Dear design office,

Our group writes software that follows a dye plume back to its source. We need a small hovering underwater vehicle to try it on, first in our fresh-water tank and then at sea. We need one, for our own experiments.

It must hold depth, turn on the spot and run 2.5 hours at 0.9 m/s, with bursts of 1.4 m/s. It works to 50 m; our pressure pot proves housings at 6 bar. Data goes through a thin tether, and the power is on board, at 48 V to suit our chargers.

We supply two instruments. The Doppler log is 202 mm across and weighs 5.4 kg. It has a 140 mm neck below its flange, four M6 threads on a 160 mm circle and a 20 to 50 V supply, and it needs a clear view down. The rhodamine fluorometer is 22 x 145 mm and must look ahead into undisturbed water. Our other instruments go in a housing of their own at the bow. Allow 3 kg for it with all that it carries, weighed in air, and let us retrim for it.

Without tether and lifting rope, keep it within 1.6 x 0.9 x 0.45 m and 80 kg. It is lifted by one hook. People will lean on it, with up to 200 N on the log or on a thruster.

If the battery, its supply cable or the computer fails, it must come up by itself without power. It should also come up after a leak. We want to charge it without opening it, and to take out battery and electronics with the instruments left in place.

Our budget is 40,000 euros, without the log and the fluorometer. A small marine machine shop will build it, with one welder and one fitter. Nothing may need a mould or die of its own.

Regards,
The plume tracing group

# The design

**Pushing ahead, up and down**

I start with drag. The body is about 0.5 x 0.25 m; with the log, the housings and the thrusters I count 0.19 m² of frontal area. An open frame is blunt, so I assume a drag coefficient of 1.3. At 0.9 m/s that makes 0.5 x 1025 x 0.19 x 1.3 x 0.9² = 103 N, and at 1.4 m/s about 250 N. A moulded fairing would lower this, but the brief rules out moulds.

A frameless motor of 50 x 14 mm gives 0.42 N m for good. At 2,000 rpm that is 0.42 x 209 = 88 W at the shaft, and with a 108 mm ducted propeller I expect about 40 N with the duct open and the vehicle held fast. Four such units ahead give 160 N, so the lasting speed is below 0.9 x √(160/103) = 1.1 m/s, as thrust falls under way. Two would give 80 N and less than 0.8 m/s, which is too slow. For the burst each unit must give 62 N. The motor's peak torque of 1.2 N m is worth about 110 N in the same state.

I could set the four units at 45 degrees and gain sideways thrust, but only 0.71 of their thrust would then act ahead. The vehicle spends its time running up a plume, so I put all four lengthwise, two a side at 317 mm from the centre line. They also turn it on the spot. Sideways thrust is what I give up.

Two upright units hold depth. They stand 284 mm ahead of the centre of mass and 504 mm behind it. Both ducts are guarded alike, so for level heave the stern unit gets 284/504 = 0.56 of the bow unit's current. Smaller lift units would do, but the budget decides here: one thruster design is made six times, and only the nose length, the propeller's hand and the bow lift duct's outlet differ.

The drive is direct, so there is no gearbox to seal. The load on the drive pin is 1.2 N m / 7.98 mm = 150 N, or 21 MPa in a 3 mm pin.

**Air in the hulls, oil in the thrusters**

An air-filled pod would put the full 5 bar across a turning seal, and any leak would reach the motor. I fill the pods with oil and let a rubber bladder in the nose follow the sea's pressure. The face seal then works at almost no pressure difference. The price is filling under vacuum.

Battery and electronics need air. One hull with the room of both would have a bore of 160 x √2 = 226 mm and fill the middle of the vehicle. I take two of 170 mm diameter and 460 mm length, side by side on an 8 mm keel plate. This parts the battery's gas from the computer and leaves room between them for cables and an emergency weight. The wall is 5 mm of 6061-T6. As a long tube it buckles at E/(4(1-ν²)) x (5/82.5)³ = 43 bar, against the 6 bar proof. The 14 mm caps see 1.24 x 0.6 x (85.4/14)² = 28 MPa; even trebled at a port's edge, that is far below yield.

The battery holds 48 V x 22 Ah = 1,056 Wh. I estimate 360 W at cruise with open ducts, so 2.5 hours would take 900 Wh. The guards raise that to 1,190 Wh, which this battery doesn't hold. A full pack stands at 54.6 V, too much for the log, which therefore gets 24 V from a converter.

**Frame, foam and the bow**

Two hoops of 40 x 25 x 3 mm 6063 tube form the sides, joined by two 8 mm decks. Side plates would need large windows for reaching the plugs, and their edges would catch ropes. Closed-cell foam fills the hoops' ends and the space between the decks. The foam lies high and the hulls low. I estimate the centre of buoyancy 27 mm over the centre of mass, which gives 69 x 9.81 x 0.027 = 18 N m times the sine of the heel. Roll therefore needs no thruster.

The log sits ahead of the body on a 10 mm boom, where its beams look past the frame. With 200 N on its front rim and its own 53 N, the boom takes 200 x 0.42 + 53 x 0.32 = 101 N m at its front bolts. The worst place is the fork round the bow lift duct, where 47/113 of that is left on 24 mm of width beside the guard's screws: 42 N m on 400 mm³ is 105 MPa. On the outer edge of a duct's outlet guard, the same 200 N bends the 6 mm bracket with 25 N m and twists it with 30: √(84² + 3 x 54²) = 126 MPa, and slightly more beside the hole for its anode.

The instrument can lies on the left of the fore deck. The fluorometer is strapped beside it, with its window level with the can's front.

The lifting rope has three legs. Hoisted at 2 g, its fore leg pulls the deck up with 2 x 69 x 9.81 x 101/299 = 460 N, since the mass lies 101 mm ahead of the aft holes and the holes are 299 mm apart.

**Coming up without power**

Climbing on the thrusters needs a battery, so I let a weight go instead. A steel block of 70 x 90 x 50 mm weighs 2.1 kg in water and hangs on an electromagnet that holds only while it is fed. A dead battery, a cut supply or magnet cable, a silent computer or a wet leak probe drops it. With the 0.8 kg that the vehicle floats by, this leaves 2.9 kg. The magnet uses 3.5 W, under 1 % of cruising power. A latch driven by a motor would save that, but it would need power at the worst moment.

On deck the magnet is off, so a 6 mm ball lock pin carries the block. A pull-out red knob stops the drives without software. Until it is pulled, a hand on an open duct's rim could reach the blades, so every duct is guarded at both ends. The gaps are 7.3 mm at most, and the blades lie over 20 mm behind the guards' outer faces. The inlet's guard is sintered in one piece with the stays and the outlet's with the duct; only the bow lift unit's outlet has a separate one, on the boom. Each may take a tenth of the thrust, so two on a duct leave 0.81 of it, and the lasting speed is below 0.9 x √(0.81 x 160/103) = 1.0 m/s.

**How one vehicle gets made**

With no moulds or dies allowed, every piece starts from stock or powder. Decks, keel, trays and boom are cut by laser, and some are bent. Hulls, caps, pods and shafts are turned. Foam is milled or sawn. Ducts, guards, propellers, stays and cable hangers are sintered in PA12, which makes their curved shapes without a mould. Motors, seals, connectors, drives and the battery are bought.

The frame is welded in a jig and painted, then takes the bow and deck floats and the side thrusters. Hulls, trim weights, release and bow lift unit go onto the keel on the bench, and the keel is bolted up from below. The trays slide into the hulls from astern, each hung on its cap. Every thruster has its own plug. Five cables run along the sides in snap-in hangers under the aft deck, and the tether's pull goes into the frame through a grip. For service only the stern float, the stern lift unit and the plugs come off.

**Against the brief**

The model that follows still lacks the heavier drop weight, a larger battery and the speed for the burst; all three hold up its release.

- Size: met. It is 1,392 x 767 x 384 mm, over the ducts' screws and the highest band clamp, within 1,600 x 900 x 450 mm.
- Mass: 69 kg by estimate, but about 69 + 7 + 1 + 2 = 79 kg with the heavier drop weight, its foam and the larger battery. That is too near 80 kg to call it met; it must be summed again with these changes, then weighed.
- 50 m and 6 bar: met by calculation for the hulls, and for the instrument can, whose 8 mm caps see 1.24 x 0.6 x (50.6/8)² = 30 MPa; to be proved in the pot. The foam's grade isn't set; its creep and lost lift at 5 bar must be worked out.
- 0.9 m/s for 2.5 hours, and 1.4 m/s: the speeds are to be tested, since both rest on my drag estimate and on the thrust that is left under way. The burst is missed by estimate: at the drivers' limit of 3,000 rpm a guarded unit gives 0.81 x 40 x (3,000/2,000)² = 73 N held fast. Falling evenly to nothing at the pitch speed of 0.086 x 50 = 4.3 m/s, that leaves 73 x (1 - 1.4/4.3) = 49 N, and it needs 62 N. The limit must rise to about 3,300 rpm, with motor and current checked for it. The same sum asks about 2,130 rpm at 0.9 m/s, where the lasting torque must be worked out. The 2.5 hours are missed: about 310 of the 360 W drive the thrusters, and the guards raise them to 310/0.81^1.5 = 425 W, so the run takes 2.5 x (425 + 50) = 1,190 Wh. With its reserve kept, the present pack lasts 900/475 = 1.9 hours. For the whole run the battery must hold 1,190 x 1,056/900 = 1,400 Wh. At the present pack's length and width it would stand 72 x 1,400/1,056 = 95 mm high, and its upper edges would meet the hull's bore. So its shape, tray and leads have to be worked out, and the trim with them.
- Holding depth and turning on the spot: the thrusters are there; control is to be tested. It can't move sideways.
- Log: met for mounting, view and supply. Its neck passes a 141 mm hole, and it gets 24 V. At keel height its beams' axes are (38 + 218 x tan 30°) x 0.71 = 116 mm astern of its middle, and the hoops begin at 214 mm. The tether, drawn below it, must be led clear.
- Fluorometer: it looks ahead, above the log's top and just outside its edge. Its own cable loops ahead of the window, about 30 mm below its axis. Whether the wake of that or of the log reaches it is to be tested; if so, cable or fluorometer must move.
- 3 kg instrument housing: met by estimate. Steel plates at four stations a side are moved or taken off to trim it: 18 for the full 3 kg, instead of 24.
- Sea and tank: met with a change of trim. About 68 litres lose 1.7 kg of lift in fresh water, so eleven plates of 0.16 kg come off.
- One hook: not shown yet. The fore deck's strip behind the lift duct and its welds must be worked out for the 460 N, and both decks for 79 kg. The rope must be tied down for a dive, so that it doesn't lie over a lift duct.
- 200 N by hand: met in the boom and the brackets, at about 130 MPa or less, against yields of 170 MPa in the brackets and 240 in the boom. The fore deck, which the boom's rear bolts pull up between its windows, and the ducts' sintered stays and guards must be worked out for that load, then tested.
- Surfacing without power: met by layout, to be tested. The 0.8 kg of lift raises it even with the weight on, if the foam keeps that lift at depth. The drop depends on a grease-free magnet face and on a crew that pulls the pin after launch; a launch list must cover both.
- Surfacing after a leak: partly missed. The weight answers an early leak or a flooded instrument can; a hull that fills sinks the vehicle. The emptier one takes 8.5 litres, so the drop weight must weigh over 8.5 x 1.025 - 0.8 = 7.9 kg in water, with foam to carry it. That adds about 7 kg of steel to the 69 kg. The block grows to 7.9/2.1 = 3.8 times its volume, so the keel's window and the magnet's bridge must be enlarged, and magnet and pin checked for it.
- Charging and access: met. A charge socket is reached through the right side, and the trays come out astern.
- Data by tether, 48 V, and no moulds or dies: met. Whether the group's chargers give the pack's 54.6 V is still to be asked.
- 40,000 euros: not costed; parts and hours must be priced before release. The common thruster, stock tube, laser-cut sheet and sintered ducts serve it.

design.py (build123d, millimetres) builds the pieces and their assembly, and ends with product, the parts list, where each made piece names the folder of its shop programs. Its other words: bodies: what moves as one, the first standing still; joins: how the copies of a body hold; joints: a tree, each at 0 in the pose drawn; cables: drawn only; order: each copy with the way it comes from, and how far; show: about six seconds of the product at work; slack: loose by nature, but captive; yearly: how many are made in a year; spec: the ratings, loads, sizes and flows of such a product; drives: what moves each axis; tools: tool points with their payload; balances: it walks, flies, swims or balances. Part 1 of 4:

FILE: design.py
"""Plume-tracing hovering underwater vehicle: welded frame, foam floats, two pressure hulls, six oil-filled thrusters."""

import math

from build123d import *


def on_ring(angle, r):
    return (r * math.cos(math.radians(angle)), r * math.sin(math.radians(angle)))


# ---------------------------------------------------------------- frame (x across, y from bow to stern)
FRAME_X = 250  # outer face of hoops, posts and keel rails
DECK_X = 210  # inner face of the hoops
DECK_Z = 250
DECK_T = 8
HOOP_W, HOOP_H, HOOP_WALL = FRAME_X - DECK_X, 25, 3
HOOP_R = 95  # outer radius of both ends
HOOP_Z = DECK_Z - HOOP_R  # height of the ends' centres
BOW_Y, STERN_Y = -415, 472  # centres of the ends
TUBE_CORNER = 4
VENT, VENT_Y, VENT_Z = 4, (-294, 134), DECK_Z - 6  # the hoops flood through their ends, and the air leaves here
TOP_VENT_Y = -318  # one more, in the top wall
SLEEVE_D, SLEEVE_WALL, SLEEVE_HOLE = 10, 1.5, 10.1  # welded through the hoops, so that the screws don't crush them
POST = 25
POST_Y = (-163, 332)
BASE_T = 8
UPSTAND_T, UPSTAND_BEND = (BASE_T, 5), (12, 8)  # bow (part of the base plate) and stern
POST_L = DECK_Z - HOOP_H - BASE_T
CLIP_Z = 206  # of the cable clips' bolts in the posts
ANODE_Z, ANODE_RING, ANODE_STUD, ANODE_TAP = 105, 74, 9, 12  # one anode on each post and on each hull
SMALL_STUD, BRACKET_ANODE_X, BASE_ANODE_Y, CAN_ANODE_X, CAN_ANODE_TAP = 6, 24, 120, -42, 9  # a small one for each thruster, the base plate and the can
RAIL_W, RAIL_H = 15, 20
RAIL_X = FRAME_X - RAIL_W / 2
RAIL_FROM, RAIL_TO = POST_Y[0] + POST / 2, POST_Y[1] - POST / 2
RAIL_BOLT_Y = (-115, 20, 150, 285)
CLEAR = {3: 3.4, 4: 4.5, 5: 5.5, 6: 6.6}  # clearance holes
DECK_HOLE = 7  # coarse clearance for M6, which takes up the welding's errors
SINK = 2.24  # countersink over thread size, ISO 10642

FORE_FROM, FORE_TO = -423, -234  # fore deck
WINDOW_X, WINDOW_FROM, WINDOW_TO = 85, -309, -279
AFT_FROM, AFT_TO = 4, 105  # aft deck
SLOT_L, SLOT_W, SLOT_Y = 248, 10, 47
ROPE_HOLE, ROPE_X, ROPE_Y = 14, 165, -252  # the sling: two legs in the aft deck, one in the fore deck
SPARE_HOLES = ((-102, -246), (-174, -392), (174, -392))  # in the fore deck
CABLE_HOLE, CABLE_HOLE_AT, GROMMET_BORE = 22, (-191, 50), 12  # every cable hole passes a plug
HANGER_X, HANGER_SCREW_X, HANGER_Y, HANGER_T, HANGER_TOP = 198, 138, 90, 16, 26
THRUSTER_CABLE, TETHER, CAN_CABLE, POWER_CABLE = 6.4, 7, 4, 12
HANGER_WAYS = {"can": (205, CAN_CABLE), "data": (194, TETHER), "thruster": (183, THRUSTER_CABLE)}  # height and cable of each seat
HANGER_PLAY, HANGER_THROAT, HANGER_FLARE = 0.4, 0.9, 2  # seat over the cable, throat as a share of it, mouth over it
SEAM_ROOM = 6  # floats and hangers keep this far from the fillet welds under the decks
LUG_AT, LUG_TURN, LUG_W, LUG_DROP = (-230, 60), 242, 30, 14  # the tether's eye under the left hoop: place, heading, width, depth of its hole
SWITCH_X, SWITCH_Y, SWITCH_SCREW_Y, SWITCH_W, SWITCH_H = -100, 136, 90, 36, 22  # the red knob in the gap behind the aft deck

# ---------------------------------------------------------------- floats
FLOAT_PLAY, FOAM_CORNER = 1, 10
STERN_PLAY = 2  # a side; shims take it up, so that the stern float lifts out of a frame that welding has drawn
SLAB_Z = 210  # underside of deck float and stern float
BOW_FLOAT_IN, BOW_FLOAT_OUT, BOW_FLOAT_BACK, BOW_FLOAT_R = 85, 240, -235, 93
BOW_BOSS_R = HOOP_R - HOOP_H - 1
INFLOW_DEPTH, INFLOW_FROM, INFLOW_TOP = 56, -405, 215  # lets the water reach the bow lift thruster
BOW_FLOAT_SCREWS = ((150, -250), (190, -325))
LIP_L, LIP_X, TONGUE_W, TONGUE_R, KNOT_NOTCH = 30, 201, 164, 6.5, (30, 24)  # of the deck float, under the decks
DECK_FLOAT_SCREWS = [(s * x, y) for x, y in ((70, -250), (80, 19), (131, 19), (189, 19)) for s in (-1, 1)]
STERN_FLOAT_FROM, NOTCH_W, NOTCH_Y = 163, 150, 380
STERN_STEPS = ((400, 135), (440, HOOP_Z - HOOP_R))  # front face and underside of the lobes' two steps
STERN_FLOAT_SCREWS = ((185, DECK_Z - HOOP_H / 2), (420, DECK_Z - HOOP_H / 2), (455, HOOP_Z - HOOP_R + HOOP_H / 2))
INSERT_D, INSERT_L, INSERT_HOLE, INSERT_DEPTH = 10, 20, 10.2, 23
TRIM_FLOAT_W, TRIM_FLOAT_H, TRIM_FLOAT_BEVEL, TRIM_FLOAT_FROM, TRIM_FLOAT_TO = 136, 112, 12, -612, -392

# ---------------------------------------------------------------- thruster (z from the housing's front shoulder toward the propeller)
SIDE_X, SIDE_Z = 317, 150
LIFT_Y, LIFT_EXIT_Z = (-338, 450), (256, 225)
GUARD_BAR, GUARD_PITCH, GUARD_RINGS, GUARD_H, GUARD_HUB, GUARD_SPOKES, GUARD_SPOKE = 1.2, 8.5, 6, 8, 14, 8, 2  # over each duct's outlet
GUARD_RADII = [(GUARD_HUB - GUARD_BAR) / 2 + k * GUARD_PITCH for k in range(1, GUARD_RINGS + 1)]  # the last one is the rim's
GUARD_RIM = GUARD_RADII[-1] - GUARD_BAR / 2
GUARD_D, GUARD_FLANGE, GUARD_EAR, GUARD_SCREW_X = 138, 3, 10, 75  # of the bow lift duct's, which lies on the boom
INLET_PITCH, INLET_RINGS, INLET_GUARD_H = 7.6, 3, 9.5  # over each duct's inlet
MASS_Y = -54  # the centre of mass
LIFT_SHARE = (MASS_Y - LIFT_Y[0]) / (LIFT_Y[1] - MASS_Y)  # the stern lift unit's current over the bow unit's, for level heave: 0.56
POD_D, POD_L = 62, 127
NOSE_THREAD, NOSE_PITCH, NOSE_SPIGOT, NOSE_RELIEF = 56, 1.5, 12, 3
NOSE_ROOT, NOSE_UNDERCUT = 53.6, 56.4  # diameters of the thread reliefs, on the housing and in the nose
LONG_NOSE, SHORT_NOSE = (63, 24, 52), (26, 12, 21)  # length, radius of the dome, depth of the room
NOSE_VENT = 4  # lets the sea press on the bladder
BLADDER_T, BLADDER_SQUEEZE, BLADDER_DEPTH = 1.6, 0.3, 15
CHAMBER_D, CHAMBER_Z, OIL_WAY = 44, 22, 18
PORT_Z, PORT_X, PORT_FACE, PORT_THREAD, PORT_PITCH = 12, 28.5, 19, 12, 1.5
WIRE_WAY, WIRE_WAY_X = 7, 17
PAD_Y, PAD_Z, PAD_L, PAD_SCREWS, PAD_TAP = 29, 52, 52, 24, 12
BEARING_BORE, BEARING_D, BEARING_W, BEARING_RING = 8, 22, 7, 12.5  # 608, at the far end
THRUST_BORE, THRUST_W, THRUST_RING = 10, 6, 13.8  # 6900, the two thrust bearings; they pass clear over the seal land
FAR_BEARING_Z, MOTOR_ROOM_Z, MOTOR_ROOM_D = 66.5, 74, 47.6
STATOR_Z, STATOR_SEAT = 96, 50.05
TAIL_BORE, TAIL_SPIGOT, TAIL_FLANGE, TAIL_BOSS, TAIL_END = 50.4, 10, 6, 32, 152.5
TAIL_RING, TAIL_CORD, TAIL_GROOVE_Z, TAIL_GROOVE_W, TAIL_GROOVE_D = 46, 2, 120, 2.7, 47.3
TAIL_SCREW_R, TAIL_TAP = 28.1, 7.5
TAIL_SCREWS, NOZZLE_SCREWS = [[on_ring(a, TAIL_SCREW_R) for a in range(first, 360, 90)] for first in (0, 45)]
THRUST_BEARING_Z, SEAL_Z = 120.6, 139
THRUST_BEARING_END = THRUST_BEARING_Z + 2 * THRUST_W
BORE_CLIP_SLOT, SHAFT_CLIP_SLOT = 1.1, 1.1
SHAFT_D, THRUST_SEAT, SEAL_LAND = 8.005, 10.005, 7.98  # bearing seats 8 k5 and 10 k5; the land carries seal and propeller
SHAFT_SHOULDER, THRUST_SHOULDER, ROTOR_SEAT, ROTOR_COLLAR, SHAFT_STEP, SHAFT_END = 11, 12.5, 25.97, 30, 135.5, 192
SEAT_D, SEAT_W, SEAL_D, SEAL_L = 26, 5.5, 20, 11  # mechanical face seal for an 8 mm shaft: its seat, and its head at working length
SEAL_TIGHT = 0.4  # of its 2 mm rubber cup in the bore, and of its bellows on the shaft
SEAL_END = SEAL_Z + SEAT_W + SEAL_L
WASHERS = {3: (7, 3.2, 0.5), 6: (12, 6.4, 1.6), 8: (16, 8.4, 1.6)}  # ISO 7089: outside, bore, thickness
LARGE_WASHER, THICK_WASHER, SHIM, WAVE_WASHER = (15, 5.3, 1.2), (17, 6.4, 3), (18, 6.4, STERN_PLAY), (16, 8.4, 0.5)
PIN_D, PIN_L, PIN_SINK, PIN_PLAY = 3, 24, 3.8, 0.15
PIN_Z = SEAL_END + WASHERS[8][2] + PIN_D / 2  # the seal's spring presses its washer against the pin
PRINT_PLAY = 0.3  # a side, wherever a sintered piece slides on
PROP_D, PROP_PITCH, PROP_FROM, PROP_TO, PROP_Z, PROP_BORE = 108, 86, 156, 182, 168, 8
WAVE_GAP = 0.7  # between the hub and the nut's washer, which seats on the shaft
BLADE = ((12, 20, 5), (25, 32, 3.8), (40, 44, 2.8), (56, 48, 2))  # radius, chord, thickness
NOZZLE_D, NOZZLE_THROAT, NOZZLE_FROM, NOZZLE_TO, NOZZLE_FLANGE = 130, 112, 138, 193, 4
HUB_END, HEAD_NOTCH = 154, 7
STAY_CHORD, STAY_T, STAY_TIP = 15.5, 6, 59.5
STAY_Z, DUCT_SEAT, DUCT_SCREW, DUCT_PILOT = HUB_END - STAY_CHORD / 2 - 0.2, 64, (2.9, 16), 2.3  # a screw goes through the duct into each stay
BRACKET_A, BRACKET_B, BRACKET_T, BRACKET_L = 80, 60, 6, 50
BRACKET_REACH = SIDE_X - FRAME_X
BRACKET_BOLTS = (-10, 10)  # about the thruster's axis

# Frameless motor 50 x 14, 48 V
MOTOR_OD, MOTOR_STACK, MOTOR_LEN, MOTOR_GAP_D, MOTOR_GAP, MOTOR_BORE = 50, 14, 22, 35, 0.6, 26
MOTOR_RIM, MOTOR_SLOTS, MOTOR_POLES, MOTOR_BOARD, MOTOR_WIRE = 1.6, 18, 20, 2.5, 1.4
BORE_CLIP_T, BORE_CLIP_GROOVE = 1, 23  # DIN 472 22 x 1
SHAFT_CLIP_T, SHAFT_CLIP_GROOVE = 1, 9.6  # DIN 471 10 x 1
# P-clip 7 x 12
CLIP_D, CLIP_W, CLIP_T, CLIP_LINER, CLIP_WIDE, CLIP_BEND = 7, 12, 0.8, 1.5, 14.4, 1.5
CLIP_HOLE, CLIP_HX, CLIP_END, CLIP_RUN, CLIP_ARC = 5.3, 12, 18, 4.4, 278
CLIP_AXIS, CLIP_GRIP = CLIP_T + CLIP_LINER + CLIP_D / 2, 2 * CLIP_T + 0.2

# ---------------------------------------------------------------- pressure hulls (z forward from the tube's stern end, y up), insides
HULL_X, HULL_Z, HULL_STERN = 112, 108, 260
# Every piston O-ring is stretched 2 to 3.5 % onto its groove. The mouths of hulls and can are over 1 mm wider than the rings then are
HULL = dict(d=170, bore=160, length=460, flange=192, flange_l=20, seat=161, mouth=163.6, plate=14, spigot=22, recess=142,
            grooves=(5.5, 13), groove_w=4.8, groove_d=155.4, ring=152, cord=3.5, screw=5, screw_r=90.5, screws=6, tap=18.6, step=(170.8, 1.9))
LEAD_IN = 20  # degrees
FACE_CORD, FACE_RING, FACE_SEAT, FACE_SEAT_H = 2.5, 162.5, 164.2, 1.7  # the face seal lies in the tube's step, stretched on a shoulder of the cap
SADDLE_W, SADDLE_H, SADDLE_T, SADDLE_BOLT_X = 220, 52, 30, 99
FLANGE_SLOPE = 40
SADDLE_IN = round(HULL["flange_l"] + (HULL["flange"] - HULL["d"]) / 2 / math.tan(math.radians(FLANGE_SLOPE)) + SADDLE_T / 2 + 0.1, 1)
SADDLE_Y = (HULL_STERN - HULL["length"] + SADDLE_IN, HULL_STERN - SADDLE_IN)  # against the slopes of the flanges, so that the hulls can't slide
STRAP_T, STRAP_BEND, LINER_T, LINER_SQUEEZE = 1.5, 2, 2, 0.4
STRAP_R = HULL["d"] / 2 + LINER_T - LINER_SQUEEZE
# Subsea bulkhead connectors in two shells, with stems of 1/2-20 UNF and 3/4-16 UNF
SMALL = dict(thread=12.7, pitch=1.27, hexagon=19, lock=16, sleeve=20, plug=54, tail=9, contacts_r=5.2)
LARGE = dict(thread=19.05, pitch=25.4 / 16, hexagon=25, lock=24, sleeve=28, plug=62, tail=15, contacts_r=8)
VENT_PORT = dict(thread=PORT_THREAD, pitch=PORT_PITCH)
# Shell, number of contacts and angle of the guide pin: a plug enters no socket of another kind. The six thruster leads are tagged
CONNECTORS = {"thruster": (SMALL, 8, 0), "log": (SMALL, 6, 30), "can": (SMALL, 5, 0), "tether": (SMALL, 4, 25), "switch": (SMALL, 4, 70),
              "fluorometer": (SMALL, 3, 60), "release": (SMALL, 2, 100), "power": (LARGE, 6, 0), "charge": (LARGE, 3, 30)}
SOCKET_L, PORT_RING, GUIDE_R = 20, 60, 2
LOCK_PITCH, LOCK_FROM = 1.5, 10  # of the plugs' locking sleeves
RING_PORTS = ("stern right", "log", "release", "tether", "can", "stern left", "bow left", "bow right", "stern lift", "bow lift")
CONTROL_PORTS = {**{name: on_ring(360 * k / len(RING_PORTS), PORT_RING) for k, name in enumerate(RING_PORTS)}, "power": (0, -24), "vent": (0, 34)}
BATTERY_PORTS = {"power": (-24, 46), "switch": (-20, 4), "relief": (20, -4), "vent": (-16, -36), "charge": (38, -45)}  # the charge socket is reached through the right side
TRAY_T, TRAY_L, TRAY_TONGUE, TRAY_NECK, TRAY_SCREW_X, TRAY_TAP = 3, 425, 64, 26, 20, 9.4
CONTROL_TRAY, BATTERY_TRAY = (136, 23), (128, 41)  # width, and distance of the underside from the hull's axis
CHEEK_H, CHEEK_RISE, CHEEK_TO = 25, (60, 200), 409  # the battery tray's sides: height, the stretch over which they fall to it, and their end
EAR_H, EAR_IN, EAR_SCREW = 26, 40, (48, 17)  # half height and inner edge of its ears, and a screw in one
TRAY_SCREWS, EAR_SCREWS = [(s * TRAY_SCREW_X, 0) for s in (-1, 1)], [(a * EAR_SCREW[0], b * EAR_SCREW[1]) for a in (-1, 1) for b in (-1, 1)]
DISC_D, DISC_T, DISC_WINDOW, DISC_WINDOW_Y, PROBE_Y, CAP_PROBE_Y = 159.2, 6, 50, -38, -71, -74.5
FAN_W, FAN_T, FAN_PITCH, FAN_BORE, FAN_HUB, FAN_Y = 50, 15, 40, 47, 25, 49
FAN_SCREWS = [(a * FAN_PITCH / 2, FAN_Y + b * FAN_PITCH / 2) for a in (-1, 1) for b in (-1, 1)]
STANDOFF_L, STANDOFF_D = 10, 4.2
BOARD_L, BOARD_W, BOARD_T, BOARD_X = 150, 100, 1.6, 135
BOARD_HOLES = [(x, y) for x in (-70, 70) for y in (-45, 45)]
COMPUTER_L, COMPUTER_W, COMPUTER_X = 96, 90, 320  # PC/104
COMPUTER_HOLES = [(-42.9, -36.2), (-42.9, 37.5), (42.9, -40), (42.9, 40)]  # PC/104, with the bus at +x
TRAY_WINDOW, TRAY_WINDOW_X = (24, 56), 228
# Bought units on the trays: length, width, height, and the places of their two or four M3 holes
UNIT_TAP = 9
DRIVER, FUSE_BLOCK = (58, 46, 15, ((-23, 0), (23, 0))), (50, 96, 24, ((0, -28), (0, 28)))
BATTERY = (300, 112, 72, ((-135, -42), (-135, 42), (135, -42), (135, 42)))
CONTACTOR, MAIN_FUSE = (46, 40, 48, ((-17, 0), (17, 0))), (56, 24, 26, ((-22, 0), (22, 0)))
COMPASS, CONVERTER = (64, 36, 16, ((-26, 0), (26, 0))), (64, 44, 18, ((-26, 0), (26, 0)))
CURRENT_SENSOR, CURRENT_SENSOR_AT = (28, 44, 18, ((4, -14), (4, 14))), (120, 0)
DRIVER_AT = {"bow left": (170, -32), "stern left": (280, -32), "bow right": (360, -32), "bow lift": (170, 32), "stern right": (280, 32), "stern lift": (360, 32)}
FUSE_BLOCK_AT, BATTERY_AT, CONTACTOR_AT, MAIN_FUSE_AT = (75, 0), (255, 0), (62, -26), (62, 30)
COMPASS_AT, CONVERTER_AT = (65, 0), (168, 0)

# ---------------------------------------------------------------- keel
BASE_WINDOWS, BASE_WINDOW_R = ((114, 35, 108, 270), (113, 293, 104, 62)), 20  # centre and size, on each side
UPSTAND_W, UPSTAND_CORNER = 100, 10
FOOT_FROM, FOOT_SCREWS = 300, [(x, y) for x in (-35, 35) for y in (310, 335)]  # of the stern upstand
WEIGHT_W, WEIGHT_L, WEIGHT_T, WEIGHT_X, WEIGHT_BOLT_X, WEIGHT_BOLTS = 56, 85, 5, 203, 216, (-25, 25)
WEIGHT_Y = (-92, 8, 100, 274)  # four stations a side; the last takes five weights under the hull's cap, the others eight
WEIGHTS = {-1: (7, 7, 0, 5), 1: (0, 5, 0, 0)}  # for sea water, more on the left against the battery; 3 kg on the cradle trims with (0, 0, 8, 5) and (0, 0, 2, 3)
DROP_W, DROP_L, DROP_H, DROP_Z, DROP_PLAY = 70, 90, 50, 3, 4  # the drop weight hangs in a window between the hulls
DROP_Y = (WEIGHT_Y[0] + WEIGHT_Y[1]) / 2  # its safety pin passes between two stations
RELEASE_D, RELEASE_H, RELEASE_TAP = 35, 30, 9
RELEASE_FLOAT = 0.5  # up and down on its shoulder screw, so that the magnet lies flat on the pinned weight and grips without a gap
BRIDGE_T, BRIDGE_W, BRIDGE_LEG, BRIDGE_SCREW, BRIDGE_END = 3, 30, 52, 70, 80
BRIDGE_Z = DROP_Z + DROP_H + RELEASE_H + RELEASE_FLOAT
# Ball lock pin 6 x 305 with a T handle: it goes in from the left, through keel rail, guide and drop weight, and locks behind its seat
SAFETY_D, SAFETY_GRIP, SAFETY_TIP, SAFETY_BALL, SAFETY_OVER = 6, 305, 7, 2.2, 7
SAFETY_SHOULDER, SAFETY_HANDLE, SAFETY_BUTTON, SAFETY_TRAVEL = (10, 2), (32, 12, 13), 6, 2.5
SAFETY_BAR, SAFETY_FOOT, SAFETY_SCREW_Y, SAFETY_PLAY = 12, 44, 15, 0.5  # guide and seat: section, length of the foot, its screws, and the pin's end play
SAFETY_Z, SAFETY_X = BASE_T + SAFETY_BAR / 2, SAFETY_GRIP - FRAME_X - SAFETY_PLAY - SAFETY_BAR / 2  # the pin's axis; the middle of each foot
SAFETY_BORE, SAFETY_WAY, SAFETY_MOUTH = 6.1, 7.5, 9.5  # in the seat; in rail and guide; their lead-ins
GUIDE_END, GUIDE_SLOT, GUIDE_PEG, GUIDE_PEG_X = FRAME_X - RAIL_W - 2, 4, 6, -222
DROP_HOLE, DROP_MOUTH = 8, 14
DROP_HOLE_Z = SAFETY_Z + (SAFETY_D - DROP_HOLE) / 2 - DROP_Z  # the weight hangs on the pin

# ---------------------------------------------------------------- bow instruments
LOG_D, LOG_Y, LOG_TOP, LOG_CAP, LOG_BARREL, LOG_FLANGE, LOG_NECK = 202, -724, 327, 20, 182, 14, 140
LOG_SCREWS = [on_ring(a, 80) for a in range(45, 360, 90)]
BOOM_T, BOOM_W, BOOM_NECK, BOOM_RING, BOOM_MOUTH, LIFT_HOLE = 10, 166, 120, 180, 100, 134
BOOM_BOLTS = [(x, y) for x in (-68, 68) for y in (-404, -291)]
CAN_X, CAN_Z, CAN_BACK = -180, 313, -268
CAN = dict(d=106, bore=98, length=224, flange=120, flange_l=10, seat=99, mouth=101.2, plate=8, spigot=15, recess=72,
           grooves=(3.6, 8.4), groove_w=3.4, groove_d=95, ring=92, cord=2.5, screw=4, screw_r=55, screws=4, tap=12.2, step=None)
CAN_PROBE_Y, CAN_FRONT_PORTS = -43, {"depth": (26, -4), "fluorometer": (-24, -4)}
CAN_REAR_PORTS = {"can": (8, 26), "vent": (-17, 21)}  # the vent takes the vacuum test
CAN_TRAY, CAN_TRAY_L, CAN_TRAY_T, CAN_TRAY_TONGUE, CAN_SCREW_X, CAN_TAP = (70, 20), 203, 2, 44, 12, 5.7
CRADLE_W, CRADLE_FROM, CRADLE_TO, CRADLE_SCREW_Y = 60, -462, -340, (-410, -358)
BAND_W, BAND_T, CAN_BAND_Y, FLOAT_BAND_Y, TUNNEL_H = 12, 0.7, (-449, -381), -492, 3
FLUOROMETER_D, FLUOROMETER_L, FLUOROMETER_ANGLE, REST_T, REST_W, REST_OVER = 22, 145, 33, 8, 16, 12
FLUOROMETER_R = (CAN["d"] + FLUOROMETER_D) / 2 + REST_T  # clear over the can's flange
FLUOROMETER_AT = on_ring(FLUOROMETER_ANGLE, FLUOROMETER_R)
FLUOROMETER_FROM = CAN_BACK - CAN["length"] - CAN["plate"] + FLUOROMETER_L  # its window is level with the can's front, and looks ahead into open water
RING_D, RING_WIRE, RING_Y, SLING, MASTER_KNOT = 90, 10, -142, 10, (-50, 132, 270)
KEEPER_X, KEEPER_W, KEEPER_T, KEEPER_HEAD = -24, 7.6, 1.6, (7.6, 11.8, 12)  # releasable cable tie 7.6 x 200 that stows the sling
KEEPER_Y, KEEPER_SKEW = (68, 84), 8  # where pendant and fore leg pass under it, and how far they run aslant within its width
BALL_D, BALL_HOLE, BALL_RIB, BALL_AT = 96, 8, 0.8, (-328, -359, 390)
TETHER_END = (-16, -804, 11)
SHACKLE_D, SHACKLE_GAP, SHACKLE_L = 6, 12, 24  # D shackle: pin and bow, clear width, clear length
GRIP_EYE, GRIP_CORD, GRIP_FROM, GRIP_L, GRIP_RISE = 9, 3, 70, 100, 14  # cable grip on the tether, from the shackle's crown

UP, DOWN = (Align.CENTER, Align.CENTER, Align.MIN), (Align.CENTER, Align.CENTER, Align.MAX)


def half_section(*points):
    """The half section of a round piece, through (diameter, z) points."""
    return Plane.XZ * Face(Wire.make_polygon([(d / 2, z, 0) for d, z in points]))


def bolt_circle(size):
    return [on_ring(360 * (k + 0.5) / size["screws"], size["screw_r"]) for k in range(size["screws"])]


def jack_holes(size):
    """Two threads on a cap's bolt circle: two of its own screws, turned into these, push it off."""
    return [on_ring(360 / size["screws"] + turn, size["screw_r"]) for turn in (0, 180)]


def kind_of(name):
    """The kind of connector in a port."""
    return name.split()[0] if name.split()[0] in CONNECTORS else "thruster"


def port_size(name):
    return {"vent": VENT_PORT, "relief": LARGE, "depth": SMALL}.get(name) or CONNECTORS[kind_of(name)][0]


# ================================================================ frame
def make_hoop():
    """Rectangular tube 40 x 25, bent round bow and stern; its ends meet the posts. Origin: its middle plane, at the height of the ends' centres."""
    r = HOOP_R - HOOP_H / 2
    start, end = POST_Y[0] - POST / 2, POST_Y[1] + POST / 2
    with BuildPart() as hoop:
        with BuildLine(Plane.YZ) as path:
            Line((start, -r), (BOW_Y, -r))
            ThreePointArc((BOW_Y, -r), (BOW_Y - r, 0), (BOW_Y, r))
            Line((BOW_Y, r), (STERN_Y, r))
            ThreePointArc((STERN_Y, r), (STERN_Y + r, 0), (STERN_Y, -r))
            Line((STERN_Y, -r), (end, -r))
        with BuildSketch(Plane(origin=(0, start, -r), x_dir=(1, 0, 0), z_dir=(0, -1, 0))):
            RectangleRounded(HOOP_W, HOOP_H, TUBE_CORNER)
            RectangleRounded(HOOP_W - 2 * HOOP_WALL, HOOP_H - 2 * HOOP_WALL, TUBE_CORNER - HOOP_WALL, mode=Mode.SUBTRACT)
        sweep(path=path.line)
        with BuildSketch(Plane.YZ):
            with Locations(*[(y, z - HOOP_Z) for y, z in STERN_FLOAT_SCREWS]):
                Circle(SLEEVE_HOLE / 2)
            with Locations(*[(y, VENT_Z - HOOP_Z) for y in VENT_Y]):
                Circle(VENT / 2)
        extrude(amount=HOOP_W, both=True, mode=Mode.SUBTRACT)
        with Locations((0, TOP_VENT_Y, HOOP_R)):
            Hole(VENT / 2, 2 * HOOP_WALL)
    return hoop.part


def make_tether_lug():
    """Welded under the left hoop. Origin: its hole; the hoop lies at +y."""
    with BuildPart() as lug:
        with BuildSketch():
            with Locations((0, LUG_DROP / 2)):
                SlotCenterToCenter(LUG_DROP, LUG_W, rotation=90)
            split(bisect_by=Plane.XZ.offset(-LUG_DROP), keep=Keep.TOP)
        extrude(amount=DECK_T)
        Hole(DECK_HOLE / 2)
    return lug.part


def make_hoop_sleeve():
    with BuildPart() as sleeve:
        Cylinder(SLEEVE_D / 2, HOOP_W, align=UP)
        Hole(SLEEVE_D / 2 - SLEEVE_WALL)
    return sleeve.part


def make_post():
    with BuildPart() as post:
        with BuildSketch():
            Rectangle(POST, POST)
        extrude(amount=POST_L)
        with BuildSketch(Plane.YZ):  # for the thruster bracket and a cable clip
            with Locations(*[(0, SIDE_Z - BASE_T + b) for b in BRACKET_BOLTS]):
                Circle(CLEAR[6] / 2)
            with Locations((0, CLIP_Z - BASE_T)):
                Circle(CLEAR[5] / 2)
        extrude(amount=POST, both=True, mode=Mode.SUBTRACT)
        with Locations(Location((-POST / 2, 0, ANODE_Z - BASE_T), (0, -90, 0))):  # M6
            Hole(6 / 2, ANODE_TAP)
    return post.part


RAIL_PIN_HOLE = (-RAIL_W / 2, DROP_Y, SAFETY_Z - BASE_T - RAIL_H / 2)


def make_keel_rail():
    with BuildPart() as rail:
        with BuildSketch(Plane.XZ.offset(-RAIL_FROM)):
            Rectangle(RAIL_W, RAIL_H)
        extrude(amount=RAIL_FROM - RAIL_TO)
        with Locations(*[(0, y) for y in RAIL_BOLT_Y]):
            Hole(CLEAR[5] / 2)
        with Locations(Location(RAIL_PIN_HOLE, (0, -90, 0))):  # for the safety pin
            CounterSinkHole(SAFETY_WAY / 2, SAFETY_MOUTH / 2, RAIL_W, 90)
    return rail.part


FORE_SCREWS = [(s * x, y) for x, y in BOW_FLOAT_SCREWS for s in (-1, 1)] + [p for p in DECK_FLOAT_SCREWS if p[1] < 0]
HANGER_SCREWS = [(s * x, HANGER_Y) for s in (-1, 1) for x in (HANGER_X, HANGER_SCREW_X)]
SWITCH_SCREWS = [(SWITCH_X + s * SWITCH_W / 4, SWITCH_SCREW_Y) for s in (-1, 1)]
AFT_SCREWS = [p for p in DECK_FLOAT_SCREWS if p[1] > 0] + HANGER_SCREWS + SWITCH_SCREWS


def make_fore_deck():
    with BuildPart() as deck:
        with BuildSketch():
            with Locations((0, (FORE_FROM + FORE_TO) / 2)):
                Rectangle(2 * DECK_X, FORE_TO - FORE_FROM)
            with Locations(*[(s * (WINDOW_X + DECK_X), (WINDOW_FROM + WINDOW_TO) / 2) for s in (-1, 1)]):
                RectangleRounded(2 * DECK_X, WINDOW_TO - WINDOW_FROM, DECK_T / 2, mode=Mode.SUBTRACT)
            with Locations((0, LIFT_Y[0])):
                Circle(LIFT_HOLE / 2, mode=Mode.SUBTRACT)
        extrude(amount=DECK_T)
        with Locations(*FORE_SCREWS, *BOOM_BOLTS, *SPARE_HOLES):
            Hole(DECK_HOLE / 2)
        with Locations((0, ROPE_Y)):
            Hole(ROPE_HOLE / 2)
        with Locations(*[(CAN_X, y) for y in CRADLE_SCREW_Y]):  # M5, for the can's cradle
            Hole(5 / 2)
    return deck.part


def make_aft_deck():
    with BuildPart() as deck:
        with BuildSketch():
            with Locations((0, (AFT_FROM + AFT_TO) / 2)):
                Rectangle(2 * DECK_X, AFT_TO - AFT_FROM)
            with Locations((0, SLOT_Y)):
                SlotOverall(SLOT_L, SLOT_W, mode=Mode.SUBTRACT)
        extrude(amount=DECK_T)
        with Locations(*AFT_SCREWS):
            Hole(DECK_HOLE / 2)
        with Locations((-ROPE_X, SLOT_Y), (ROPE_X, SLOT_Y)):
            Hole(ROPE_HOLE / 2)
        with Locations(CABLE_HOLE_AT):
            Hole(CABLE_HOLE / 2)
    return deck.part


LIFT_Z = [z - NOZZLE_TO for z in LIFT_EXIT_Z]  # height of the lift thrusters' shoulders
UPSTAND_Y = (LIFT_Y[0] + BRACKET_REACH, LIFT_Y[1] - BRACKET_REACH)
UPSTAND_H = [z + PAD_Z + 20 for z in LIFT_Z]
RAIL_BOLTS = [(s * RAIL_X, y) for s in (-1, 1) for y in RAIL_BOLT_Y]
SADDLES = [(s * HULL_X, y) for s in (-1, 1) for y in SADDLE_Y]
SADDLE_BOLTS = [(x + s * SADDLE_BOLT_X, y) for x, y in SADDLES for s in (-1, 1)]
WEIGHT_HOLES = [(s * WEIGHT_BOLT_X, y + b) for s in WEIGHTS for y in WEIGHT_Y for b in WEIGHT_BOLTS]
STACKS = [(s, y, count) for s, counts in WEIGHTS.items() for y, count in zip(WEIGHT_Y, counts) if count]
STACK_TOPS = [(count, Pos(s * WEIGHT_BOLT_X, y + b, BASE_T + count * WEIGHT_T)) for s, y, count in STACKS for b in WEIGHT_BOLTS]
SHORT_STACK, LONG_STACK = sorted({count for _, _, count in STACKS})
BRIDGE_SCREWS = [(0, DROP_Y + s * BRIDGE_SCREW) for s in (-1, 1)]
SAFETY_SCREWS = [(a * SAFETY_X, DROP_Y + b * SAFETY_SCREW_Y) for a in (-1, 1) for b in (-1, 1)]
BASE_THREADS = ((5, [*FOOT_SCREWS, *BRIDGE_SCREWS, *SAFETY_SCREWS, (0, BASE_ANODE_Y)]), (6, WEIGHT_HOLES))
BASE_FROM, BASE_TO = POST_Y[0] - POST / 2, POST_Y[1] + POST / 2


def weight_bolt(count):
    """Length of the screws of a stack; they end 1 mm short of the keel's underside."""
    return THICK_WASHER[2] + count * WEIGHT_T + BASE_T - 1


def upstand(k, foot, floor):
    """The bent strip that carries lift thruster k. Its level part begins at y = foot, and lies on z = floor."""
    y, top, lift, t, bend = UPSTAND_Y[k], UPSTAND_H[k], LIFT_Z[k], UPSTAND_T[k], UPSTAND_BEND[k]
    inner = y - math.copysign(t, y)
    with BuildPart() as strip:
        with BuildSketch(Plane.YZ) as side:
            Polygon((foot, floor), (y, floor), (y, top), (inner, top), (inner, floor + t), (foot, floor + t), align=None)
            for corner, radius in (((inner, floor + t), bend), ((y, floor), bend + t)):
                fillet(side.vertices().sort_by_distance(corner)[0], radius)
        extrude(amount=UPSTAND_W / 2, both=True)
        fillet(strip.edges().filter_by(Axis.Y).group_by(Axis.Z)[-1], UPSTAND_CORNER)
        with BuildSketch(Plane.XZ.offset(-y)):
            with Locations(*[(b, lift + PAD_Z) for b in BRACKET_BOLTS]):
                Circle(CLEAR[6] / 2)
            with Locations((0, lift + PORT_Z)):
                Circle(CABLE_HOLE / 2)
        extrude(amount=t, both=True, mode=Mode.SUBTRACT)
    return strip.part


def base_outline():
    with BuildSketch() as plan:
        with Locations((0, (BASE_FROM + BASE_TO) / 2)):
            Rectangle(2 * FRAME_X, BASE_TO - BASE_FROM)
        for x, y, width, length in BASE_WINDOWS:  # the water drains through these
            with Locations((-x, y), (x, y)):
                RectangleRounded(width, length, BASE_WINDOW_R, mode=Mode.SUBTRACT)
        with Locations((0, DROP_Y)):
            RectangleRounded(DROP_W + 2 * DROP_PLAY, DROP_L + 2 * DROP_PLAY, DROP_PLAY, mode=Mode.SUBTRACT)
        with Locations((GUIDE_PEG_X, DROP_Y)):
            Circle(GUIDE_PEG / 2 + PRINT_PLAY, mode=Mode.SUBTRACT)
    return plan.sketch


def make_base_plate():
    """The keel. Carries hulls, trim weights, drop weight and the lift thrusters."""
    with BuildPart() as plate:
        extrude(base_outline(), amount=BASE_T)
        add(upstand(0, BASE_FROM, 0))
        for m, places in ((5, RAIL_BOLTS), (6, SADDLE_BOLTS)):
            with Locations(*[Location((x, y, 0), (180, 0, 0)) for x, y in places]):
                CounterSinkHole(CLEAR[m] / 2, SINK * m / 2, BASE_T, 90)
        for m, places in BASE_THREADS:
            with Locations(*places):
                Hole(m / 2)
    return plate.part


def make_stern_upstand():
    """Comes off with its thruster, so that both trays can be drawn out astern."""
    with BuildPart() as strip:
        add(upstand(1, FOOT_FROM, BASE_T))
        with Locations(*FOOT_SCREWS):
            Hole(CLEAR[5] / 2)
    return strip.part


def make_cable_hanger():
    """Hangs under the aft deck; the cables snap in from the side. Origin: its outer screw, on the deck's underside."""
    span, top = HANGER_X - HANGER_SCREW_X, DECK_Z - DECK_T
    with BuildPart() as hanger:
        with BuildSketch(Plane.XZ) as side:
            Polygon((9, -SEAM_ROOM), (7, 0), (-span - 9, 0), (-span - 9, -HANGER_TOP), (-9, -HANGER_TOP), (-9, -68), (9, -68), align=None)
            fillet(side.vertices().group_by(Axis.Y)[:2][0] + side.vertices().group_by(Axis.Y)[1], 3)
            for z, d in HANGER_WAYS.values():
                with Locations((0, z - top)):
                    Circle((d + HANGER_PLAY) / 2, mode=Mode.SUBTRACT)
                    throat, mouth = HANGER_THROAT * d / 2, (d + HANGER_FLARE) / 2
                    Polygon((0, -throat), (0.4 * d, -throat), (9, -mouth), (9, mouth), (0.4 * d, throat), (0, throat), align=None, mode=Mode.SUBTRACT)
        extrude(amount=HANGER_T / 2, both=True)
        with Locations((0, 0), (-span, 0)):
            Hole(INSERT_HOLE / 2, INSERT_DEPTH)
    return hanger.part


def make_trim_weight():
    """Its screws stand outboard of the hull, where a key reaches them from above."""
    with BuildPart() as weight:
        with BuildSketch():
            RectangleRounded(WEIGHT_W, WEIGHT_L, 10)
        extrude(amount=WEIGHT_T)
        with Locations(*[(WEIGHT_BOLT_X - WEIGHT_X, y) for y in WEIGHT_BOLTS]):
            Hole(CLEAR[6] / 2)
    return weight.part


def make_drop_weight():
    """The safety pin passes through it; the wide mouths lift it onto the pin. It meets the magnet with its paint, clean of grease."""
    with BuildPart() as weight:
        Box(DROP_W, DROP_L, DROP_H, align=UP)
        with Locations(*[Location((s * DROP_W / 2, 0, DROP_HOLE_Z), (0, s * 90, 0)) for s in (-1, 1)]):
            CounterSinkHole(DROP_HOLE / 2, DROP_MOUTH / 2, DROP_W / 2, 90)
    return weight.part


def make_pin_guide():
    """Leads the safety pin under the control hull, and bears it beside the drop weight. Silt washes out of its slot. Origin: on the keel, over the window's middle."""
    axis, length = SAFETY_Z - BASE_T + (SAFETY_WAY - SAFETY_D) / 2, GUIDE_END - SAFETY_X + SAFETY_BAR / 2  # the pin lies on the bore's floor
    with BuildPart() as guide:
        with BuildSketch():
            with Locations((-GUIDE_END, 0)):
                Rectangle(length, SAFETY_BAR, align=(Align.MIN, Align.CENTER))
            with Locations((-SAFETY_X, 0)):
                RectangleRounded(SAFETY_BAR, SAFETY_FOOT, 2)
        extrude(amount=SAFETY_BAR)
        with Locations((GUIDE_PEG_X, 0)):  # keeps the mouth in line with the rail's hole
            Cylinder(GUIDE_PEG / 2, GUIDE_PEG, align=DOWN)
        chamfer(guide.edges().group_by(Axis.Z)[0], 0.6)
        with Locations(Location((-GUIDE_END, 0, axis), (0, -90, 0))):
            CounterSinkHole(SAFETY_WAY / 2, SAFETY_MOUTH / 2, length, 30)
        with Locations((-GUIDE_END, 0, axis)):
            Box(length, GUIDE_SLOT, SAFETY_BAR, align=(Align.MIN, Align.CENTER, Align.MIN), mode=Mode.SUBTRACT)
        with Locations(*[(-SAFETY_X, s * SAFETY_SCREW_Y) for s in (-1, 1)]):
            Hole(CLEAR[5] / 2)
    return guide.part


def make_pin_seat():
    """Bears the safety pin's tip; its balls lock behind it. Origin: on the pin's axis."""
    with BuildPart() as seat:
        Box(SAFETY_BAR, SAFETY_FOOT, SAFETY_BAR)
        with Locations(Location((-SAFETY_BAR / 2, 0, 0), (0, -90, 0))):
            CounterSinkHole(SAFETY_BORE / 2, SAFETY_MOUTH / 2, SAFETY_BAR, 90)
        with Locations(*[(0, s * SAFETY_SCREW_Y) for s in (-1, 1)]):
            Hole(CLEAR[5] / 2)
    return seat.part


def make_release_bridge():
    """Spans the drop weight's window and carries its magnet. Origin: the middle of its underside."""
    t, leg, foot = BRIDGE_T, BRIDGE_LEG, BASE_T - BRIDGE_Z
    with BuildPart() as bridge:
        with BuildSketch(Plane.XZ) as side:
            half = [(leg, 0), (leg, foot), (BRIDGE_END, foot), (BRIDGE_END, foot + t), (leg + t, foot + t), (leg + t, t)]
            Polygon(*half, *[(-x, z) for x, z in half[::-1]], align=None)
            for (x, z), radius in ((half[0], t), (half[4], t), (half[1], 2 * t), (half[5], 2 * t)):
                fillet([v for v in side.vertices() if math.hypot(abs(v.X) - x, v.Y - z) < 0.01], radius)
        extrude(amount=BRIDGE_W / 2, both=True)
        with Locations((-BRIDGE_SCREW, 0), (BRIDGE_SCREW, 0)):
            Hole(CLEAR[5] / 2)
        Hole(CLEAR[6] / 2)  # for the magnet's shoulder screw
    return bridge.part


# ================================================================ floats
def make_bow_float_right():
    """Its boss fills the hoop's bend. Origin: on the centre plane, at the centre of the round end."""
    back, top = BOW_FLOAT_BACK - BOW_Y, DECK_Z - DECK_T - HOOP_Z
    with BuildPart() as block:
        for r, reach in ((BOW_FLOAT_R, DECK_X - FLOAT_PLAY), (BOW_BOSS_R, BOW_FLOAT_OUT)):
            with BuildSketch(Plane.YZ.offset(BOW_FLOAT_IN)):
                Circle(r)
                Rectangle(back, 2 * r, align=(Align.MIN, Align.CENTER))
            extrude(amount=reach - BOW_FLOAT_IN)
        split(bisect_by=Plane.XY.offset(top), keep=Keep.BOTTOM)  # lies under the fore deck
        with Locations((DECK_X - SEAM_ROOM, 0, top - SEAM_ROOM)):  # clears the deck's weld
            Box(SEAM_ROOM, 2 * back, SEAM_ROOM, align=(Align.MIN, Align.CENTER, Align.MIN), mode=Mode.SUBTRACT)
        with BuildSketch(Plane.YZ.offset(BOW_FLOAT_IN)):
            with Locations((INFLOW_FROM - BOW_Y, INFLOW_TOP - HOOP_Z)):
                RectangleRounded(2 * back, 2 * back, FOAM_CORNER, align=(Align.MIN, Align.MAX))
        extrude(amount=INFLOW_DEPTH, mode=Mode.SUBTRACT)
        with Locations(*[(x, y - BOW_Y, top) for x, y in BOW_FLOAT_SCREWS]):
            Hole(INSERT_HOLE / 2, INSERT_DEPTH)
    return block.part


def make_bow_float_left():
    with BuildPart() as block:
        add(mirror(make_bow_float_right(), Plane.YZ, mode=Mode.PRIVATE))
    return block.part


def make_deck_float():
    """Flush between the two decks, with a lip under each that stops short of the welds. Origin: under the vehicle's origin, on its underside."""
    width, low = 2 * (DECK_X - FLOAT_PLAY), DECK_Z - DECK_T - SLAB_Z
    front, back = FORE_TO + FLOAT_PLAY, AFT_FROM - FLOAT_PLAY
    with BuildPart() as block:
        with BuildSketch() as plan:
            with Locations((0, (front + back) / 2)):
                Rectangle(width, back - front)
            with Locations((0, back)):
                Rectangle(2 * LIP_X, 2 * LIP_L)
            with Locations((0, front)):
                Rectangle(TONGUE_W, 2 * LIP_L)
            with Locations((0, front - LIP_L)):  # for the knot of the sling's fore leg
                RectangleRounded(KNOT_NOTCH[0], 2 * KNOT_NOTCH[1], TONGUE_R, mode=Mode.SUBTRACT)
            fillet([v for v in plan.vertices() if min(abs(v.Y - front), abs(v.Y - back)) < 0.01 and abs(v.X) < LIP_X + 0.01], TONGUE_R)
        extrude(amount=low)
        with Locations((0, (front + back) / 2, 0)):
            Box(width, back - front, DECK_Z - SLAB_Z, align=UP)
        with Locations(*[(x, y, low) for x, y in DECK_FLOAT_SCREWS]):
            Hole(INSERT_HOLE / 2, INSERT_DEPTH)
    return block.part


def make_stern_float():
    """A slab that ends in two round lobes, with the lift thruster between them. Origin: the centre of the round end."""
    half, front, slab = DECK_X - STERN_PLAY, STERN_FLOAT_FROM - STERN_Y, SLAB_Z - HOOP_Z
    (y1, z1), (y2, _) = [(y - STERN_Y, z - HOOP_Z) for y, z in STERN_STEPS]
    with BuildPart() as block:
        with BuildSketch(Plane.YZ):
            with BuildLine():
                Polyline((0, HOOP_R), (front, HOOP_R), (front, slab), (y1, slab), (y1, z1), (y2, z1), (y2, -HOOP_R), (0, -HOOP_R))
                ThreePointArc((0, -HOOP_R), (HOOP_R, 0), (0, HOOP_R))
            make_face()
        extrude(amount=half, both=True)
        with BuildSketch():
            with Locations((0, NOTCH_Y - STERN_Y)):
                RectangleRounded(NOTCH_W, 3 * HOOP_R, FOAM_CORNER, align=(Align.CENTER, Align.MIN))
        extrude(amount=HOOP_R, both=True, mode=Mode.SUBTRACT)
        with Locations(*[Location((s * half, y - STERN_Y, z - HOOP_Z), (0, s * 90, 0)) for s in (-1, 1) for y, z in STERN_FLOAT_SCREWS]):
            Hole(INSERT_HOLE / 2, INSERT_DEPTH)
    return block.part


TRIM_FLOAT_SECTION = [(s * x, z) for s in (1, -1) for x, z in ((TRIM_FLOAT_W / 2, 0), (TRIM_FLOAT_W / 2, TRIM_FLOAT_H - TRIM_FLOAT_BEVEL),
                                                               (TRIM_FLOAT_W / 2 - TRIM_FLOAT_BEVEL, TRIM_FLOAT_H))[::s]]


def make_trim_float():
    """The white block that carries the Doppler log's weight in water."""
    with BuildPart() as block:
        with BuildSketch():
            Polygon(*TRIM_FLOAT_SECTION, align=None)
        extrude(amount=TRIM_FLOAT_TO - TRIM_FLOAT_FROM)
    return block.part


# ================================================================ thruster, inside
def make_motor_housing():
    with BuildPart() as housing:
        revolve(half_section(
            (NOSE_ROOT, -NOSE_SPIGOT), (NOSE_THREAD, 1.2 - NOSE_SPIGOT), (NOSE_THREAD, -NOSE_RELIEF), (NOSE_ROOT, -NOSE_RELIEF), (NOSE_ROOT, 0),
            (POD_D - 0.6, 0), (POD_D, 0.3), (POD_D, POD_L - 0.3), (POD_D - 0.6, POD_L),
            (TAIL_BORE + 1, POD_L), (TAIL_BORE, POD_L - 1.5), (TAIL_BORE, POD_L - TAIL_SPIGOT - 1), (STATOR_SEAT, POD_L - TAIL_SPIGOT - 2),
            (STATOR_SEAT, STATOR_Z), (MOTOR_ROOM_D, STATOR_Z), (MOTOR_ROOM_D, MOTOR_ROOM_Z),
            (BEARING_D + 1, MOTOR_ROOM_Z), (BEARING_D + 0.01, MOTOR_ROOM_Z - 0.5), (BEARING_D + 0.01, FAR_BEARING_Z - 1), (OIL_WAY, FAR_BEARING_Z - 1),
            (OIL_WAY, CHAMBER_Z), (CHAMBER_D, CHAMBER_Z), (CHAMBER_D, 0.5 - NOSE_SPIGOT), (CHAMBER_D + 1, -NOSE_SPIGOT)), Axis.Z)
        with Locations((0, PAD_Y, PAD_Z)):  # flat for the bracket
            Box(POD_D, 10, PAD_L, align=(Align.CENTER, Align.MIN, Align.CENTER), mode=Mode.SUBTRACT)
        with Locations(*[Location((0, PAD_Y, PAD_Z + s * PAD_SCREWS / 2), (-90, 0, 0)) for s in (-1, 1)]):  # M5
            Hole(5 / 2, PAD_TAP)
        with Locations(*[Location((s * PORT_X, 0, PORT_Z), (0, s * 90, 0)) for s in (-1, 1)]):  # one port takes the cable, the other the oil plug
            Cylinder(PORT_FACE / 2, 5, align=UP, mode=Mode.SUBTRACT)
            Hole(PORT_THREAD / 2, 10)
        with Locations(*[(s * WIRE_WAY_X, 0, MOTOR_ROOM_Z) for s in (-1, 1)]):
            Cylinder(WIRE_WAY / 2, MOTOR_ROOM_Z - CHAMBER_Z, align=DOWN, mode=Mode.SUBTRACT)
        with Locations(*[(x, y, POD_L) for x, y in TAIL_SCREWS]):  # M3
            Hole(3 / 2, TAIL_TAP)
    return housing.part


NOSE_SHOULDER = NOSE_SPIGOT + BLADDER_T - BLADDER_SQUEEZE

def nose(length, dome, depth):
    """Screws onto the housing and clamps the bladder's rim."""
    with BuildPart() as cap:
        Cylinder(POD_D / 2, length, align=DOWN)
        fillet(cap.edges().group_by(Axis.Z)[0], dome)
        chamfer(cap.edges().group_by(Axis.Z)[-1], 0.3)
        revolve(half_section(
            (0, 0), (NOSE_THREAD + 1, 0), (NOSE_THREAD, -0.5), (NOSE_THREAD, NOSE_RELIEF - NOSE_SHOULDER), (NOSE_UNDERCUT, NOSE_RELIEF - NOSE_SHOULDER),
            (NOSE_UNDERCUT, -NOSE_SHOULDER), (CHAMBER_D, -NOSE_SHOULDER), (CHAMBER_D, -depth), (0, -depth)), Axis.Z, mode=Mode.SUBTRACT)
        Hole(NOSE_VENT / 2)
    return cap.part


def make_long_nose():
    return nose(*LONG_NOSE)


def make_short_nose():
    return nose(*SHORT_NOSE)


def make_tail_cap():
    """Holds the two thrust bearings and the face seal's seat, shrouds the seal's head, and carries the nozzle."""
    front, spigot, flange = POD_L - TAIL_SPIGOT, TAIL_BORE - 0.06, POD_L + TAIL_FLANGE
    clip = THRUST_BEARING_Z - BORE_CLIP_SLOT
    with BuildPart() as cap:
        revolve(half_section(
            (spigot - 1, front), (spigot, front + 1), (spigot, TAIL_GROOVE_Z), (TAIL_GROOVE_D, TAIL_GROOVE_Z), (TAIL_GROOVE_D, TAIL_GROOVE_Z + TAIL_GROOVE_W),
            (spigot, TAIL_GROOVE_Z + TAIL_GROOVE_W), (spigot, POD_L), (POD_D - 0.6, POD_L), (POD_D, POD_L + 0.3), (POD_D, flange - 0.3), (POD_D - 0.6, flange),
            (TAIL_BOSS, flange), (TAIL_BOSS, TAIL_END - 0.5), (TAIL_BOSS - 1, TAIL_END),
            (SEAT_D + 1, TAIL_END), (SEAT_D, TAIL_END - 1.5), (SEAT_D, SEAL_Z), (OIL_WAY, SEAL_Z), (OIL_WAY, THRUST_BEARING_END),
            (BEARING_D, THRUST_BEARING_END), (BEARING_D, THRUST_BEARING_Z), (BORE_CLIP_GROOVE, THRUST_BEARING_Z), (BORE_CLIP_GROOVE, clip),
            (BEARING_D, clip), (BEARING_D, front + 0.5), (BEARING_D + 1, front)), Axis.Z)
        for places, d in ((TAIL_SCREWS, CLEAR[3]), (NOZZLE_SCREWS, 3)):  # the nozzle's are M3
            with Locations(*[(x, y, flange) for x, y in places]):
                Cylinder(d / 2, TAIL_FLANGE, align=DOWN, mode=Mode.SUBTRACT)
    return cap.part


ROTOR_FROM, ROTOR_TO = STATOR_Z - 2, STATOR_Z + MOTOR_STACK + 2
SHAFT_FROM, SHAFT_NECK = FAR_BEARING_Z - 0.5, PROP_TO + WAVE_GAP  # the nut's washer seats on the shoulder at the neck; the nut is tightened to 1.5 N m
SHAFT_THREAD, SHAFT_ROOT, SHAFT_THREAD_FROM, COLLAR_TO = 5, 3.8, SHAFT_NECK + 1.6, ROTOR_TO + 3


def make_shaft():
    """Steps down from bearing seat to seal land to thread. The seal's bellows sits fast on the land, so nothing rubs on the shaft."""
    far, groove = FAR_BEARING_Z + BEARING_W, THRUST_BEARING_END + SHAFT_CLIP_SLOT
    with BuildPart() as shaft:
        revolve(half_section(
            (0, SHAFT_FROM), (SHAFT_D - 1, SHAFT_FROM), (SHAFT_D, SHAFT_FROM + 0.5), (SHAFT_D, far), (SHAFT_SHOULDER, far), (SHAFT_SHOULDER, ROTOR_FROM - 0.5),
            (ROTOR_SEAT - 1, ROTOR_FROM - 0.5), (ROTOR_SEAT, ROTOR_FROM), (ROTOR_SEAT, ROTOR_TO), (ROTOR_COLLAR, ROTOR_TO), (ROTOR_COLLAR, COLLAR_TO),
            (THRUST_SHOULDER, COLLAR_TO), (THRUST_SHOULDER, THRUST_BEARING_Z), (THRUST_SEAT, THRUST_BEARING_Z), (THRUST_SEAT, THRUST_BEARING_END),
            (SHAFT_CLIP_GROOVE, THRUST_BEARING_END), (SHAFT_CLIP_GROOVE, groove), (THRUST_SEAT, groove), (THRUST_SEAT, SHAFT_STEP - 0.8), (THRUST_SEAT - 0.8, SHAFT_STEP),
            (SEAL_LAND, SHAFT_STEP), (SEAL_LAND, SHAFT_NECK - 0.8), (SEAL_LAND - 0.6, SHAFT_NECK), (SHAFT_ROOT, SHAFT_NECK), (SHAFT_ROOT, SHAFT_THREAD_FROM),
            (SHAFT_THREAD, SHAFT_THREAD_FROM), (SHAFT_THREAD, SHAFT_END - 0.6), (SHAFT_ROOT, SHAFT_END), (0, SHAFT_END)), Axis.Z)
        with Locations(*[Location((s * SEAL_LAND / 2, 0, PIN_Z), (0, s * 90, 0)) for s in (-1, 1)]):  # chamfered, since the bellows passes over it
            CounterSinkHole(PIN_D / 2, PIN_SINK / 2, SEAL_LAND / 2, 90)
    return shaft.part


def propeller(hand):
    """Three wide-tipped blades; the slot in the hub takes the drive pin and shuts it in. A wave washer keeps the hub on the pin."""
    with BuildPart() as blade:
        for r, chord, thickness in BLADE:
            with BuildSketch(Plane.YZ.offset(r)):
                with Locations((0, PROP_Z)):
                    Ellipse(chord / 2, thickness / 2, rotation=hand * math.degrees(math.atan2(PROP_PITCH, 2 * math.pi * r)))
        loft()
        Cylinder(PROP_D / 2, PROP_TO, align=UP, mode=Mode.INTERSECT)
    with BuildPart() as prop:
        revolve(half_section((0, PROP_FROM), (TAIL_BOSS + 2, PROP_FROM), (TAIL_BOSS, PROP_TO - 6), (16, PROP_TO), (0, PROP_TO)), Axis.Z)
        with PolarLocations(0, 3):
            add(blade.part)
        with Locations((0, 0, PROP_TO)):
            Hole(PROP_BORE / 2)  # reamed
        Cylinder(WASHERS[8][0] / 2 + 0.5, PIN_Z - PIN_D / 2 + 0.4, align=UP, mode=Mode.SUBTRACT)  # round the seal's washer
        with BuildSketch(Plane.YZ):
            with Locations((0, PIN_Z + PIN_D / 2)):
                SlotOverall(10, PIN_D + 2 * PIN_PLAY, rotation=90, align=(Align.MAX, Align.CENTER))
        extrude(amount=PIN_L / 2 + 0.5, both=True, mode=Mode.SUBTRACT)
    return prop.part


def make_right_hand_propeller():
    return propeller(1)


def make_left_hand_propeller():
    return propeller(-1)


DUCT_SCREWS = [Rot(0, 0, turn) * Location((DUCT_SEAT, 0, STAY_Z), (0, 90, 0)) for turn in range(0, 360, 90)]


def make_open_nozzle():
    """An accelerating duct; four pockets in its inlet take the tips of the stays. The bow lift thruster's has its outlet's guard on the boom."""
    outer, throat = NOZZLE_D / 2, NOZZLE_THROAT / 2
    with BuildPart() as nozzle:
        with BuildSketch(Plane.XZ):
            with BuildLine():
                Polyline((throat, PROP_Z - 10), (throat, PROP_Z + 10), (throat + 2.5, NOZZLE_TO), (throat + 6, NOZZLE_TO), (outer, NOZZLE_FROM + 2.5))
                lip = ThreePointArc((outer, NOZZLE_FROM + 2.5), (outer - 2.2, NOZZLE_FROM), (outer - 4.7, NOZZLE_FROM + 1.5))
                TangentArc((throat, PROP_Z - 10), lip @ 1, tangent=(0, -1))
            make_face()
        revolve(axis=Axis.Z)
        with Locations((0, 0, STAY_Z + STAY_CHORD / 2)):
            for turn in (0, 90):
                Box(2 * STAY_TIP, STAY_T + 2 * PRINT_PLAY, 2 * STAY_CHORD, rotation=(0, 0, turn), align=DOWN, mode=Mode.SUBTRACT)
        with Locations(*DUCT_SCREWS):
            Cylinder(3.2, 2, align=UP, mode=Mode.SUBTRACT)
            Hole(DUCT_SCREW[0] / 2 + PRINT_PLAY, DUCT_SEAT - STAY_TIP)
    return nozzle.part
